# Load lock chamber for UHV systems

**Who and why**
Research labs lose a day or more when they open their ultra-high vacuum system to change a sample. They need a small chamber that bolts to the system's gate valve and is vented and pumped on its own.

**What it must fit**
- Gate valve: CF100 (152 mm rim)
- Transfer arm: CF40, opposite the valve, on one line within 0.5 mm
- Loading lid on top: ISO-K 63
- Turbo pump below: CF63
- Window in front: CF40
- Vent valve, within the operator's reach: KF25
- CF to ISO 3669, ISO-K to ISO 1609, KF to ISO 2861
- At least 12 mm free behind each flange for its fixings

**Size**
- Valve face to arm face: 280 mm at most
- Other port faces: within 100 mm of the transfer line
- Behind that line: 85 mm at most, fittings included
- Mass: 6 kg at most
- Gas volume: 2.2 litres at most
- Clear way: 90 mm to the valve, 60 mm from the top, 30 mm for the arm's rod

**Loads, without lasting bend**
- 1 bar from outside
- Arm of 5 kg, centred 400 mm beyond its port, plus a hand pressing 100 N at 800 mm
- Pump of 5 kg, plus a 200 N knock 200 mm below its port
- 200 N on the vent valve, 60 mm beyond its port

**Vacuum**
- 1e-7 mbar after a bake at 130 °C with rubber seals fitted
- Helium leak rate under 1e-9 mbar l/s
- Vented with dry nitrogen to 1 bar absolute

**Business**
- 60 a year, in small batches
- Works cost: €1,200 at most
- Maker: a small vacuum-equipment shop. Its everyday lathe can't cut grooves in an end face; a large vertical lathe can be booked by the batch.

---

**What the brief settles**

The arm's lever is the worst load. Where its port leaves the chamber, 50 mm behind the arm's face, it gives 50 N × 450 mm + 100 N × 850 mm = 108 Nm. The pump's knock gives 200 N × 236 mm = 47 Nm at the chamber wall, and the vent valve 200 N × 81 mm = 16 Nm. Air pressure is mild beside these.

**1. One tube along the transfer line**

The body is a 108 x 3 tube, bore 102, with a port at each end, one on top, one below and two in front. Two alternatives lose on mass:
- A 152 mm cube, bored out for these ports, still weighs over 15 kg.
- A six-way cross with equal CF100 ports and reducers carries six flanges of 1.3 kg, or 7.8 kg before any tube.

The welded tube with each flange in its own size comes to 5.01 kg.

**2. Port positions**

Lid, pump and window share one station, so the window looks at the spot under the lid. The valve face lies 100 mm away: 20 for its flange, 23 for fixings and 57 for half the CF63 flange.

The vent port could go at the back, but its valve would then pass the 85 mm limit. It goes in front, 70 mm along from the window. That leaves 15 mm between the two rims and 5 mm of full wall before the end plate's seat.

The CF63 and front CF40 faces stand 90 mm from the axis, the ISO-K 87 and the KF 75. The least room behind a flange is 16 mm, at the KF.

**3. A plate closes the arm's end**

A second CF100 flange with a bolted reducer would bring the chamber to about 8 kg. An 8 mm plate inside the body's end does the job. It lies on a ledge, so the outside air presses it onto its seat. I estimate 75 MPa in it under the arm's lever, still to be tested. Against 304L's yield of 170 MPa I allow 102. At 6 mm the stress would rise to about 133 MPa.

**4. Walls follow the levers**

Hoop stress in the body is 0.1 MPa × 54 / 3 = 1.8 MPa. A 1.5 mm wall would resist buckling to about 12 bar, so pressure doesn't set it. The pump and vent levers do: I estimate 80 MPa beside a port at 3 mm, still to be tested. At 2 mm it would be 120 or more.

Port tubes are inch stock, with a 1.65 mm wall at the sides. The axial one, 38.1 mm outside, would see 65 MPa with that wall and give heavy stitches little to hold. At 3.05 mm it has a section modulus of 2,730 mm³, so 108 Nm gives 40 MPa. Its 32 bore passes the 30 mm rod.

**5. One alloy throughout**

Every piece is 304L. It welds without filler trouble, bakes bare and is hard enough for a knife edge that must bite into copper. Aluminium would be lighter, but its edges would yield against the gasket.

**6. Seal inside, carry outside**

All eleven seal seams are on the vacuum side. A seam outside would leave the socket's gap open to the vacuum, where it gives off trapped gas for hours. Inside, the gap opens to the air and a helium test can reach the seam.

In the CF40 flange the tube overlaps the step by only 0.8 mm. That seam alone would see 100 Nm / (π × 18.6² × 0.8) = 115 MPa, over the 98 MPa shear yield. So each end of the axial tube also gets six outside stitches, 16 long, which weld 80% of the circle. With a 1.7 throat they would bear 108 Nm at about 70 MPa on their own, but I estimate a peak of 135 MPa, above the 102 I allow. A 2.7 throat brings the 70 down to 44 and the peak to 135 × 1.7 / 2.7 = 85 MPa. Gaps of 4 mm let helium through.

**7. Knife edges come last**

Finished flanges could be welded on, but the stitches pull the axial one out of true, and the everyday lathe can't cut the edges anyway. Each CF flange is welded with 0.5 mm spare on its face. Then the four CF faces are turned on the vertical lathe, which also trues their height and squareness. The tips lie 0.65 mm under the face, so the faces meet before the edges can touch. Two V-grooves lead test helium to the gasket.

**8. Plain openings, no dies**

Collars pulled out of the body would give easier butt welds, but they need a die for each of four port sizes. At 60 a year and €1,200 I mill plain openings and saddle-cut the tubes. The saddles end flush with the 102 bore, so nothing stands in the fork's way.

**Making the pieces**

- **Body tube:** sawn from stock. Stock tube can be 0.8 mm off size, so one end is turned to a 107 spigot and the other bored to a 104.5 seat. Openings are milled 0.35 over the port tubes.
- **CF flanges:** turned from forged ring or bar, drilled, grooved; seal faces last.
- **ISO-K flange:** turned from a ring. The claw groove in its back seals nothing, so it is milled.
- **End plate:** laser-cut from plate, whose grain lies along the wall and can't leak through it. Rim and socket are turned in one chucking, to stay concentric.
- **Port tubes:** faced and parted from stock; the three side tubes get a milled saddle.
- **KF stub:** flange and neck turned in one from bar, which saves a seam; saddle milled.

Tube, plate, ring, bar, 308L rod and shipping caps are bought. Gaskets, O-rings, bolts and clamps come with the user's fittings.

**Assembly**

1. Degrease and rinse all pieces.
2. Weld each port tube into its flange, through the bore.
3. Weld the axial port into the end plate; stitch both ends of its tube.
4. Jig the four side ports in the body, with clamp rings keeping its ends round. Weld the saddles from inside while both ends are open.
5. Weld in the end plate, then the CF100 flange, on a mandrel that keeps the end ports in line.
6. Plug the ports and turn the CF faces.
7. Clean, mask the seal faces, electropolish, wash, dry, helium test and cap.

**Check against the brief**

| Target | Verdict |
|---|---|
| Port standards | Met in the drawn sizes; gauge after turning |
| End ports in line within 0.5 mm | To be tested |
| 12 mm behind flanges | Met: 16 at the least |
| Length 280 mm | Met: 246 |
| Port faces within 100 mm | Met: 90 |
| 85 mm behind the line | Met by the chamber: 76, the CF100 rim; no port points that way |
| Mass 6 kg | Met: 5.01 |
| Gas 2.2 litres | Met: 1.9, of which 1.46 in the body |
| Clear ways 90 / 60 / 30 mm | Met: 102 / 70.2 / 32 |
| 1 bar outside | Met: a long plain tube buckles at about 99 bar, ample margin for the openings; as a plain disc the end plate sees 1.24 × 0.1 × 51² / 8² = 5 MPa |
| Vented to 1 bar absolute | Met: it balances the air outside |
| Vent valve within reach | Met: it sits in front |
| Arm, pump and vent loads | To be tested; nominal stresses and the estimated peak in the stitches are within limits |
| 1e-7 mbar, leak rate | To be tested |
| Bake at 130 °C | To be tested; the rubber rings set a ceiling of 150 °C |
| €1,200 | Not costed; stock tube, plain openings and no dies serve it |

**Weak spots: the first to be tested, the others accepted**

- The stitches' peak of 85 MPa, against the 102 MPa I allow, is only an estimate. The arm's load test must settle it before release.
- At four of the front CF40's six holes the body lies 25 mm behind the flange, so an M6 x 25 bolt with its head can't enter from the back. That flange and the CF63 take through bolts from the mate's side, or studs if the mate is tapped.
- The flanges are fixed. The jig sets their bolt-hole angles for good, and a damaged knife edge sends the whole chamber back to the vertical lathe.

design.py (build123d, millimetres) builds the pieces and their assembly, and ends with product, the parts list, where each made piece names the folder of its shop programs. Its other words: bodies: what moves as one, the first standing still; joins: how the copies of a body hold; order: each copy with the way it comes from, and how far; stands: false if it is held, hung or bolted down; mounted: what a wall, door or bench holds; part_of: the larger machine; carries: the load of its use; yearly: how many are made in a year; spec: the ratings, loads, sizes and flows of such a product; fills: oil, gas, sand, potting or vacuum in a vessel, not drawn.

FILE: design.py
"""CF100 load lock chamber: a 304L weldment with six ports, TIG welded on the vacuum side; its CF faces are turned last."""
from collections import namedtuple
from math import radians, tan

from build123d import *


# Layout, from the point where the body's axis crosses those of the top, bottom and front ports
MAIN_FACE = 100  # CF100, to the gate valve
AXIAL_FACE = 146  # CF40, to the transfer arm
SIDE_FACE = 90  # CF63 below (pump) and CF40 in front (window); both take through bolts, with the nuts behind
TOP_FACE = 87  # ISO-K 63, for the loading lid
BODY_END = 96  # outer face of the end plate
KF_X, KF_FACE = 70, 75  # KF25, for the vent valve

# Stock tubes: port tubes come up to 0.25 and the body up to 0.8 off size, walls 10%, so each end that fits is sized on the lathe
Tube = namedtuple("Tube", "od bore")
BODY = Tube(108, 102)  # 108 x 3, to bear the ports' levers
TOP_TUBE = Tube(76.2, 72.9)  # 3 x 0.065 inch
BOTTOM_TUBE = Tube(63.5, 60.2)  # 2.5 x 0.065 inch
SMALL_TUBE = Tube(38.1, 34.8)  # 1.5 x 0.065 inch
AXIAL_TUBE = Tube(SMALL_TUBE.od, 32)  # 1.5 x 0.120 inch, to bear the transfer arm and still pass its 30 mm rod
BODY_SPIGOT = Tube(107, BODY.bore)  # the body's turned end in the CF100
PLATE_SEAT = 104.5  # bored in its other end
FIT = 0.2  # play on the diameter in the sockets and the plate's seat
OPENING_FIT = 0.35  # in the body's openings, where the welding jig holds the ports and the weld bridges it
EDGE = 0.5  # chamfer on rims and mouths
BEVEL = 0.8  # at a socket's mouth: it leads the tube in, and takes the axial port's stitch welds

# CF flanges to ISO 3669; seat: from the face to the step that the tube stands on
CF = namedtuple("CF", "od thick holes hole bolt_circle recess knife bore seat tube")
CF40 = CF(70, 12.7, 6, 6.7, 58.7, 48.3, 41.9, 36.5, 4.8, SMALL_TUBE)
CF63 = CF(114, 17.5, 8, 8.4, 92.2, 82.5, 77.2, BOTTOM_TUBE.bore, 8, BOTTOM_TUBE)
CF100 = CF(152, 20, 16, 8.4, 130.3, 120.6, 115.3, 104, 9.5, BODY_SPIGOT)
KNIFE_TIP, KNIFE_FLOOR = 0.65, 1.2  # under the face
KNIFE_ANGLE = 20  # outer flank to the face, inner flank to the axis
KNIFE_ROOT = 0.5  # radius at the foot of the recess wall
LEAK_GROOVE = 0.8  # depth of the two 90 degree grooves for the helium test

# ISO-K 63 flange to ISO 1609
ISO_OD, ISO_THICK, ISO_SEAT = 95, 12, 6
ISO_BORE = 70.2  # the recess of 70, with play for a full-size centring ring
RING_GROOVE_R, RING_GROOVE_AT = 1.5, 5  # for the wire ring of a bolting collar
CLAW_ID, CLAW_OD, CLAW_DEPTH = 80, 90, 2  # claw groove in the back

# KF25 flange to ISO 2861, in one with its neck
KF_OD, KF_RIM, KF_RECESS, KF_RECESS_DEPTH = 40, 3, 26.2, 2.5
KF_TAPER = 15  # the back that the clamp bears on
KF_NECK = Tube(25.4, 22.1)  # as 1 x 0.065 inch tube

# End plate
PLATE_THICK, PLATE_LIP = 8, 3  # the plate, and the step under the axial tube: both carry the transfer arm
PLATE_BREAK = 0.2  # its edges clear the corner of the seat

BODY_START = CF100.seat - MAIN_FACE
SPIGOT_LENGTH = CF100.thick - CF100.seat + EDGE  # its shoulder stays clear of the flange
AXIAL_START = BODY_END - PLATE_THICK + PLATE_LIP
AXIAL_LENGTH = AXIAL_FACE - CF40.seat - AXIAL_START
TOP_REACH = TOP_FACE - ISO_SEAT
BOTTOM_REACH = SIDE_FACE - CF63.seat
FRONT_REACH = SIDE_FACE - CF40.seat
KF_ROOT = KF_RIM + (KF_OD - KF_NECK.od) / 2 * tan(radians(KF_TAPER))  # from the face to where the back meets the neck

# Each port's frame: z points out of the chamber
MAIN = Rot(0, -90, 0) * Rot(0, 0, 90)
AXIAL = Rot(0, 90, 0) * Rot(0, 0, 90)
TOP = Rot(0, 0, 0)
BOTTOM = Rot(180, 0, 0)
FRONT = Rot(90, 0, 0)
VENT = Pos(KF_X, 0, 0) * FRONT


def knife_edge(cf):
    """The gasket recess as (r, z), from the face down its wall, over the knife edge to the floor."""
    slope = tan(radians(KNIFE_ANGLE))
    wall, tip = cf.recess / 2, cf.knife / 2
    return [(wall, 0), (wall, -KNIFE_TIP - (wall - tip) * slope), (tip, -KNIFE_TIP),
            (tip - (KNIFE_FLOOR - KNIFE_TIP) * slope, -KNIFE_FLOOR), (cf.bore / 2, -KNIFE_FLOOR)]


def socket(tube, seat, thick):
    """A tube's socket as (r, z), from its step to its bevelled mouth in the back."""
    r = (tube.od + FIT) / 2
    return [(r, -seat), (r, BEVEL - thick), (r + BEVEL, -thick)]


def rim(od, thick):
    """A flange's chamfered rim as (r, z), from the back to the face."""
    r = od / 2
    return [(r - EDGE, -thick), (r, EDGE - thick), (r, -EDGE), (r - EDGE, 0)]


def cf_flange(cf):
    """A fixed CF flange, its face on z = 0; the bolt holes straddle the leak-test grooves on x."""
    with BuildPart() as flange:
        with BuildSketch(Plane.XZ) as section:
            Polygon(*knife_edge(cf), (cf.bore / 2, -cf.seat), *socket(cf.tube, cf.seat, cf.thick),
                    *rim(cf.od, cf.thick), align=None)
            fillet(section.vertices().sort_by_distance(knife_edge(cf)[1])[0], KNIFE_ROOT)
        revolve(axis=Axis.Z)
        with PolarLocations(cf.bolt_circle / 2, cf.holes, 180 / cf.holes):
            Hole(cf.hole / 2)
        with BuildSketch(Plane.YZ.offset(cf.recess / 2 - LEAK_GROOVE)):
            Polygon((-LEAK_GROOVE, 0), (0, -LEAK_GROOVE), (LEAK_GROOVE, 0), align=None)
        groove = extrude(amount=cf.od / 2, mode=Mode.PRIVATE)
        with PolarLocations(0, 2):
            add(groove, mode=Mode.SUBTRACT)
    return flange.part


def make_cf100_flange():
    return cf_flange(CF100)


def make_cf63_flange():
    return cf_flange(CF63)


def make_cf40_flange():
    return cf_flange(CF40)


def make_iso_flange():
    """ISO-K 63, its face on z = 0; the bore takes the centring ring, and its mouth is chamfered for the hand."""
    with BuildPart() as flange:
        with BuildSketch(Plane.XZ):
            Polygon((ISO_BORE / 2 + EDGE, 0), (ISO_BORE / 2, -EDGE), (ISO_BORE / 2, -ISO_SEAT),
                    *socket(TOP_TUBE, ISO_SEAT, ISO_THICK), *rim(ISO_OD, ISO_THICK), align=None)
            with Locations((ISO_OD / 2, -RING_GROOVE_AT)):
                Circle(RING_GROOVE_R, mode=Mode.SUBTRACT)
            with Locations((CLAW_ID / 2, -ISO_THICK)):
                Rectangle((CLAW_OD - CLAW_ID) / 2, CLAW_DEPTH, align=Align.MIN, mode=Mode.SUBTRACT)
        revolve(axis=Axis.Z)
    return flange.part


def port_tube(tube, reach):
    """A side port's tube along z, with its origin on the body's axis."""
    with BuildPart() as port:
        with BuildSketch():
            Circle(tube.od / 2)
            Circle(tube.bore / 2, mode=Mode.SUBTRACT)
        extrude(amount=reach)
        with BuildSketch(Plane.YZ):  # saddle, flush with the body's bore
            Circle(BODY.bore / 2)
        extrude(amount=tube.od, both=True, mode=Mode.SUBTRACT)
    return port.part


def make_top_tube():
    return port_tube(TOP_TUBE, TOP_REACH)


def make_bottom_tube():
    return port_tube(BOTTOM_TUBE, BOTTOM_REACH)


def make_front_tube():
    return port_tube(SMALL_TUBE, FRONT_REACH)


def make_axial_tube():
    with BuildPart() as tube:
        with BuildSketch():
            Circle(AXIAL_TUBE.od / 2)
            Circle(AXIAL_TUBE.bore / 2, mode=Mode.SUBTRACT)
        extrude(amount=AXIAL_LENGTH)
    return tube.part


def make_kf_stub():
    """KF25 flange and neck along z, with its origin on the body's axis."""
    r, neck, bore, floor = KF_OD / 2, KF_NECK.od / 2, KF_NECK.bore / 2, KF_FACE - KF_RECESS_DEPTH
    with BuildPart() as stub:
        with BuildSketch(Plane.XZ):
            Polygon((bore, 0), (neck, 0), (neck, KF_FACE - KF_ROOT), (r, KF_FACE - KF_RIM), (r, KF_FACE - EDGE),
                    (r - EDGE, KF_FACE), (KF_RECESS / 2, KF_FACE), (KF_RECESS / 2, floor), (bore, floor), align=None)
        revolve(axis=Axis.Z)
        with BuildSketch(Plane.YZ):  # saddle, flush with the body's bore
            Circle(BODY.bore / 2)
        extrude(amount=KF_OD, both=True, mode=Mode.SUBTRACT)
    return stub.part


def make_body_tube():
    """Along x, with its origin where the ports' axes cross."""
    r, bore, spigot, seat = BODY.od / 2, BODY.bore / 2, BODY_SPIGOT.od / 2, PLATE_SEAT / 2
    shoulder, step = BODY_START + SPIGOT_LENGTH, BODY_END - PLATE_THICK
    with BuildPart() as body:
        with BuildSketch():
            Polygon((BODY_START, bore), (step, bore), (step, seat), (BODY_END - EDGE, seat), (BODY_END, seat + EDGE),
                    (BODY_END, r - EDGE), (BODY_END - EDGE, r), (shoulder, r), (shoulder, spigot), (BODY_START, spigot), align=None)
        revolve(axis=Axis.X)
        for port, tube in ((TOP, TOP_TUBE), (BOTTOM, BOTTOM_TUBE), (FRONT, SMALL_TUBE), (VENT, KF_NECK)):
            with BuildSketch(Plane(port)):
                Circle((tube.od + OPENING_FIT) / 2)
            extrude(amount=BODY.od, mode=Mode.SUBTRACT)
    return body.part


def make_end_plate():
    """Its outer face on z = 0; it lies on the step of the body's seat, flush with the body's end."""
    r, bore, seat, step = (PLATE_SEAT - FIT) / 2, AXIAL_TUBE.bore / 2, (AXIAL_TUBE.od + FIT) / 2, PLATE_LIP - PLATE_THICK
    with BuildPart() as plate:
        with BuildSketch(Plane.XZ) as section:  # flat face and socket
            Polygon((seat + BEVEL, 0), (seat, -BEVEL), (seat, step), (bore, step), (bore, -PLATE_THICK),
                    (r, -PLATE_THICK), (r, 0), align=None)
            chamfer(section.vertices().group_by(Axis.X)[-1], PLATE_BREAK)
        revolve(axis=Axis.Z)
    return plate.part


if __name__ == "__main__":
    cross = Pos(0, 0, SIDE_FACE)
    cf40_flange = make_cf40_flange()
    assembly = Compound(children=[
        cross * make_body_tube(),  # Body tube-1
        cross * MAIN * Pos(0, 0, MAIN_FACE) * make_cf100_flange(),  # CF100 flange-1
        cross * AXIAL * Pos(0, 0, BODY_END) * make_end_plate(),  # End plate-1
        cross * AXIAL * Pos(0, 0, AXIAL_START) * make_axial_tube(),  # Axial tube-1
        cross * AXIAL * Pos(0, 0, AXIAL_FACE) * cf40_flange,  # CF40 flange-1
        cross * FRONT * make_front_tube(),  # Front tube-1
        cross * FRONT * Pos(0, 0, SIDE_FACE) * cf40_flange,  # CF40 flange-2
        cross * TOP * make_top_tube(),  # Top tube-1
        cross * TOP * Pos(0, 0, TOP_FACE) * make_iso_flange(),  # ISO-K flange-1
        cross * BOTTOM * make_bottom_tube(),  # Bottom tube-1
        cross * BOTTOM * Pos(0, 0, SIDE_FACE) * make_cf63_flange(),  # CF63 flange-1
        cross * VENT * make_kf_stub(),  # KF stub-1
    ])

MATERIAL = "stainless steel 304L"
FOLDERS = {"Body tube": "body_tube", "CF100 flange": "cf100_flange", "End plate": "end_plate", "Axial tube": "axial_tube",
           "CF40 flange": "cf40_flange", "Front tube": "front_tube", "Top tube": "top_tube", "ISO-K flange": "iso_flange",
           "Bottom tube": "bottom_tube", "CF63 flange": "cf63_flange", "KF stub": "kf_stub"}
COPIES = [f"{name}-1" for name in FOLDERS] + ["CF40 flange-2"]
# TIG seal welds, unbroken and on the vacuum side: fused at the steps, with 308L rod at the saddles and round the end plate.
# Throat 1.5 at least, and 0.8 in the CF40 flanges. The crevices behind them stay open to the air for the helium test.
# Stitch welds on the air side carry the transfer arm: at each end of the axial tube six of 16, with gaps of 4 for the helium,
# fill the bevel and stand as a fillet of 3 (throat 2.7; they alone bear the arm's 108 Nm at 44 MPa)
SEAMS = [("Top tube-1", "ISO-K flange-1"), ("Bottom tube-1", "CF63 flange-1"), ("Front tube-1", "CF40 flange-2"),
         ("Axial tube-1", "CF40 flange-1"), ("Axial tube-1", "End plate-1"),
         ("Top tube-1", "Body tube-1"), ("Bottom tube-1", "Body tube-1"), ("Front tube-1", "Body tube-1"),
         ("KF stub-1", "Body tube-1"), ("End plate-1", "Body tube-1"), ("CF100 flange-1", "Body tube-1")]


def put(copy, way):
    return {"put": [copy], "from": way, "travel": 40}


product = {
    "name": "CF100 load lock chamber",
    "yearly": 60,
    "part_of": "ultra-high vacuum system",
    "stands": False,
    "mounted": ["CF100 flange-1"],  # bolted to the gate valve
    "pieces": {name: {"folder": folder, "material": MATERIAL, "finish": "polished stainless"} for name, folder in FOLDERS.items()},
    "bodies": {"chamber": COPIES},
    "joins": [[a, b, "weld"] for a, b in SEAMS],
    "order": [
        {"group": "top port", "steps": [{"put": ["Top tube-1"]}, put("ISO-K flange-1", [0, 0, 1])]},
        {"group": "bottom port", "steps": [{"put": ["Bottom tube-1"]}, put("CF63 flange-1", [0, 0, -1])]},
        {"group": "front port", "steps": [{"put": ["Front tube-1"]}, put("CF40 flange-2", [0, -1, 0])]},
        {"group": "end", "steps": [{"put": ["Axial tube-1"]}, put("CF40 flange-1", [1, 0, 0]), put("End plate-1", [-1, 0, 0])]},
        {"put": ["Body tube-1"]},  # the jig's clamp rings keep its ends round while the saddles are welded
        put("KF stub-1", [0, -1, 0]),
        put("@front port", [0, -1, 0]),
        put("@top port", [0, 0, 1]),
        put("@bottom port", [0, 0, -1]),
        put("@end", [1, 0, 0]),
        put("CF100 flange-1", [-1, 0, 0]),
    ],
    "fills": [{"in": "Body tube-1", "of": "vacuum", "litres": 1.9}],  # once the host system's parts close the six ports
    "carries": [{"on": ["CF63 flange-1"], "newtons": 50},  # turbo pump
                {"on": ["CF40 flange-1"], "newtons": 50}],  # transfer arm; its lever stands under loads
    "spec": {
        "size": [MAIN_FACE + AXIAL_FACE, SIDE_FACE + CF100.od / 2, SIDE_FACE + TOP_FACE],
        "grams": 5010,
        "mates": [["CF100 flange-1", "CF100 flange", [-MAIN_FACE, 0, SIDE_FACE], [-1, 0, 0]],
                  ["CF40 flange-1", "CF40 flange", [AXIAL_FACE, 0, SIDE_FACE], [1, 0, 0]],
                  ["CF40 flange-2", "CF40 flange", [0, -SIDE_FACE, SIDE_FACE], [0, -1, 0]],
                  ["CF63 flange-1", "CF63 flange", [0, 0, 0], [0, 0, -1]],
                  ["ISO-K flange-1", "ISO-K63 flange", [0, 0, SIDE_FACE + TOP_FACE], [0, 0, 1]],
                  ["KF stub-1", "KF25 flange", [KF_X, -KF_FACE, SIDE_FACE], [0, -1, 0]]],
        "vacuum": COPIES, "wetted": COPIES, "meets": ["air", "N2"],
        "mbar": 1e-8,  # after a bake
        "bar": 1,  # absolute, when vented: it is no pressure vessel
        "bake_c": 150,  # set by the FKM rings on the ISO-K and KF ports
        "loads": [{"in": "Body tube-1", "bar": -1},  # pumped down, the air presses from outside
                  {"on": "CF40 flange-1", "newtons": 50, "way": [0, 0, -1], "at": [AXIAL_FACE + 400, 0, SIDE_FACE]},  # the arm's weight
                  {"on": "CF40 flange-1", "newtons": 100, "way": [0, 0, -1], "at": [AXIAL_FACE + 800, 0, SIDE_FACE]},  # a hand on its end
                  {"on": "CF63 flange-1", "newtons": 200, "way": [0, 1, 0], "at": [0, 0, -200]},  # a knock on the pump
                  {"on": "KF stub-1", "newtons": 200, "way": [0, 0, -1], "at": [KF_X, -KF_FACE - 60, SIDE_FACE]}],  # a hand on the vent valve
    },
}
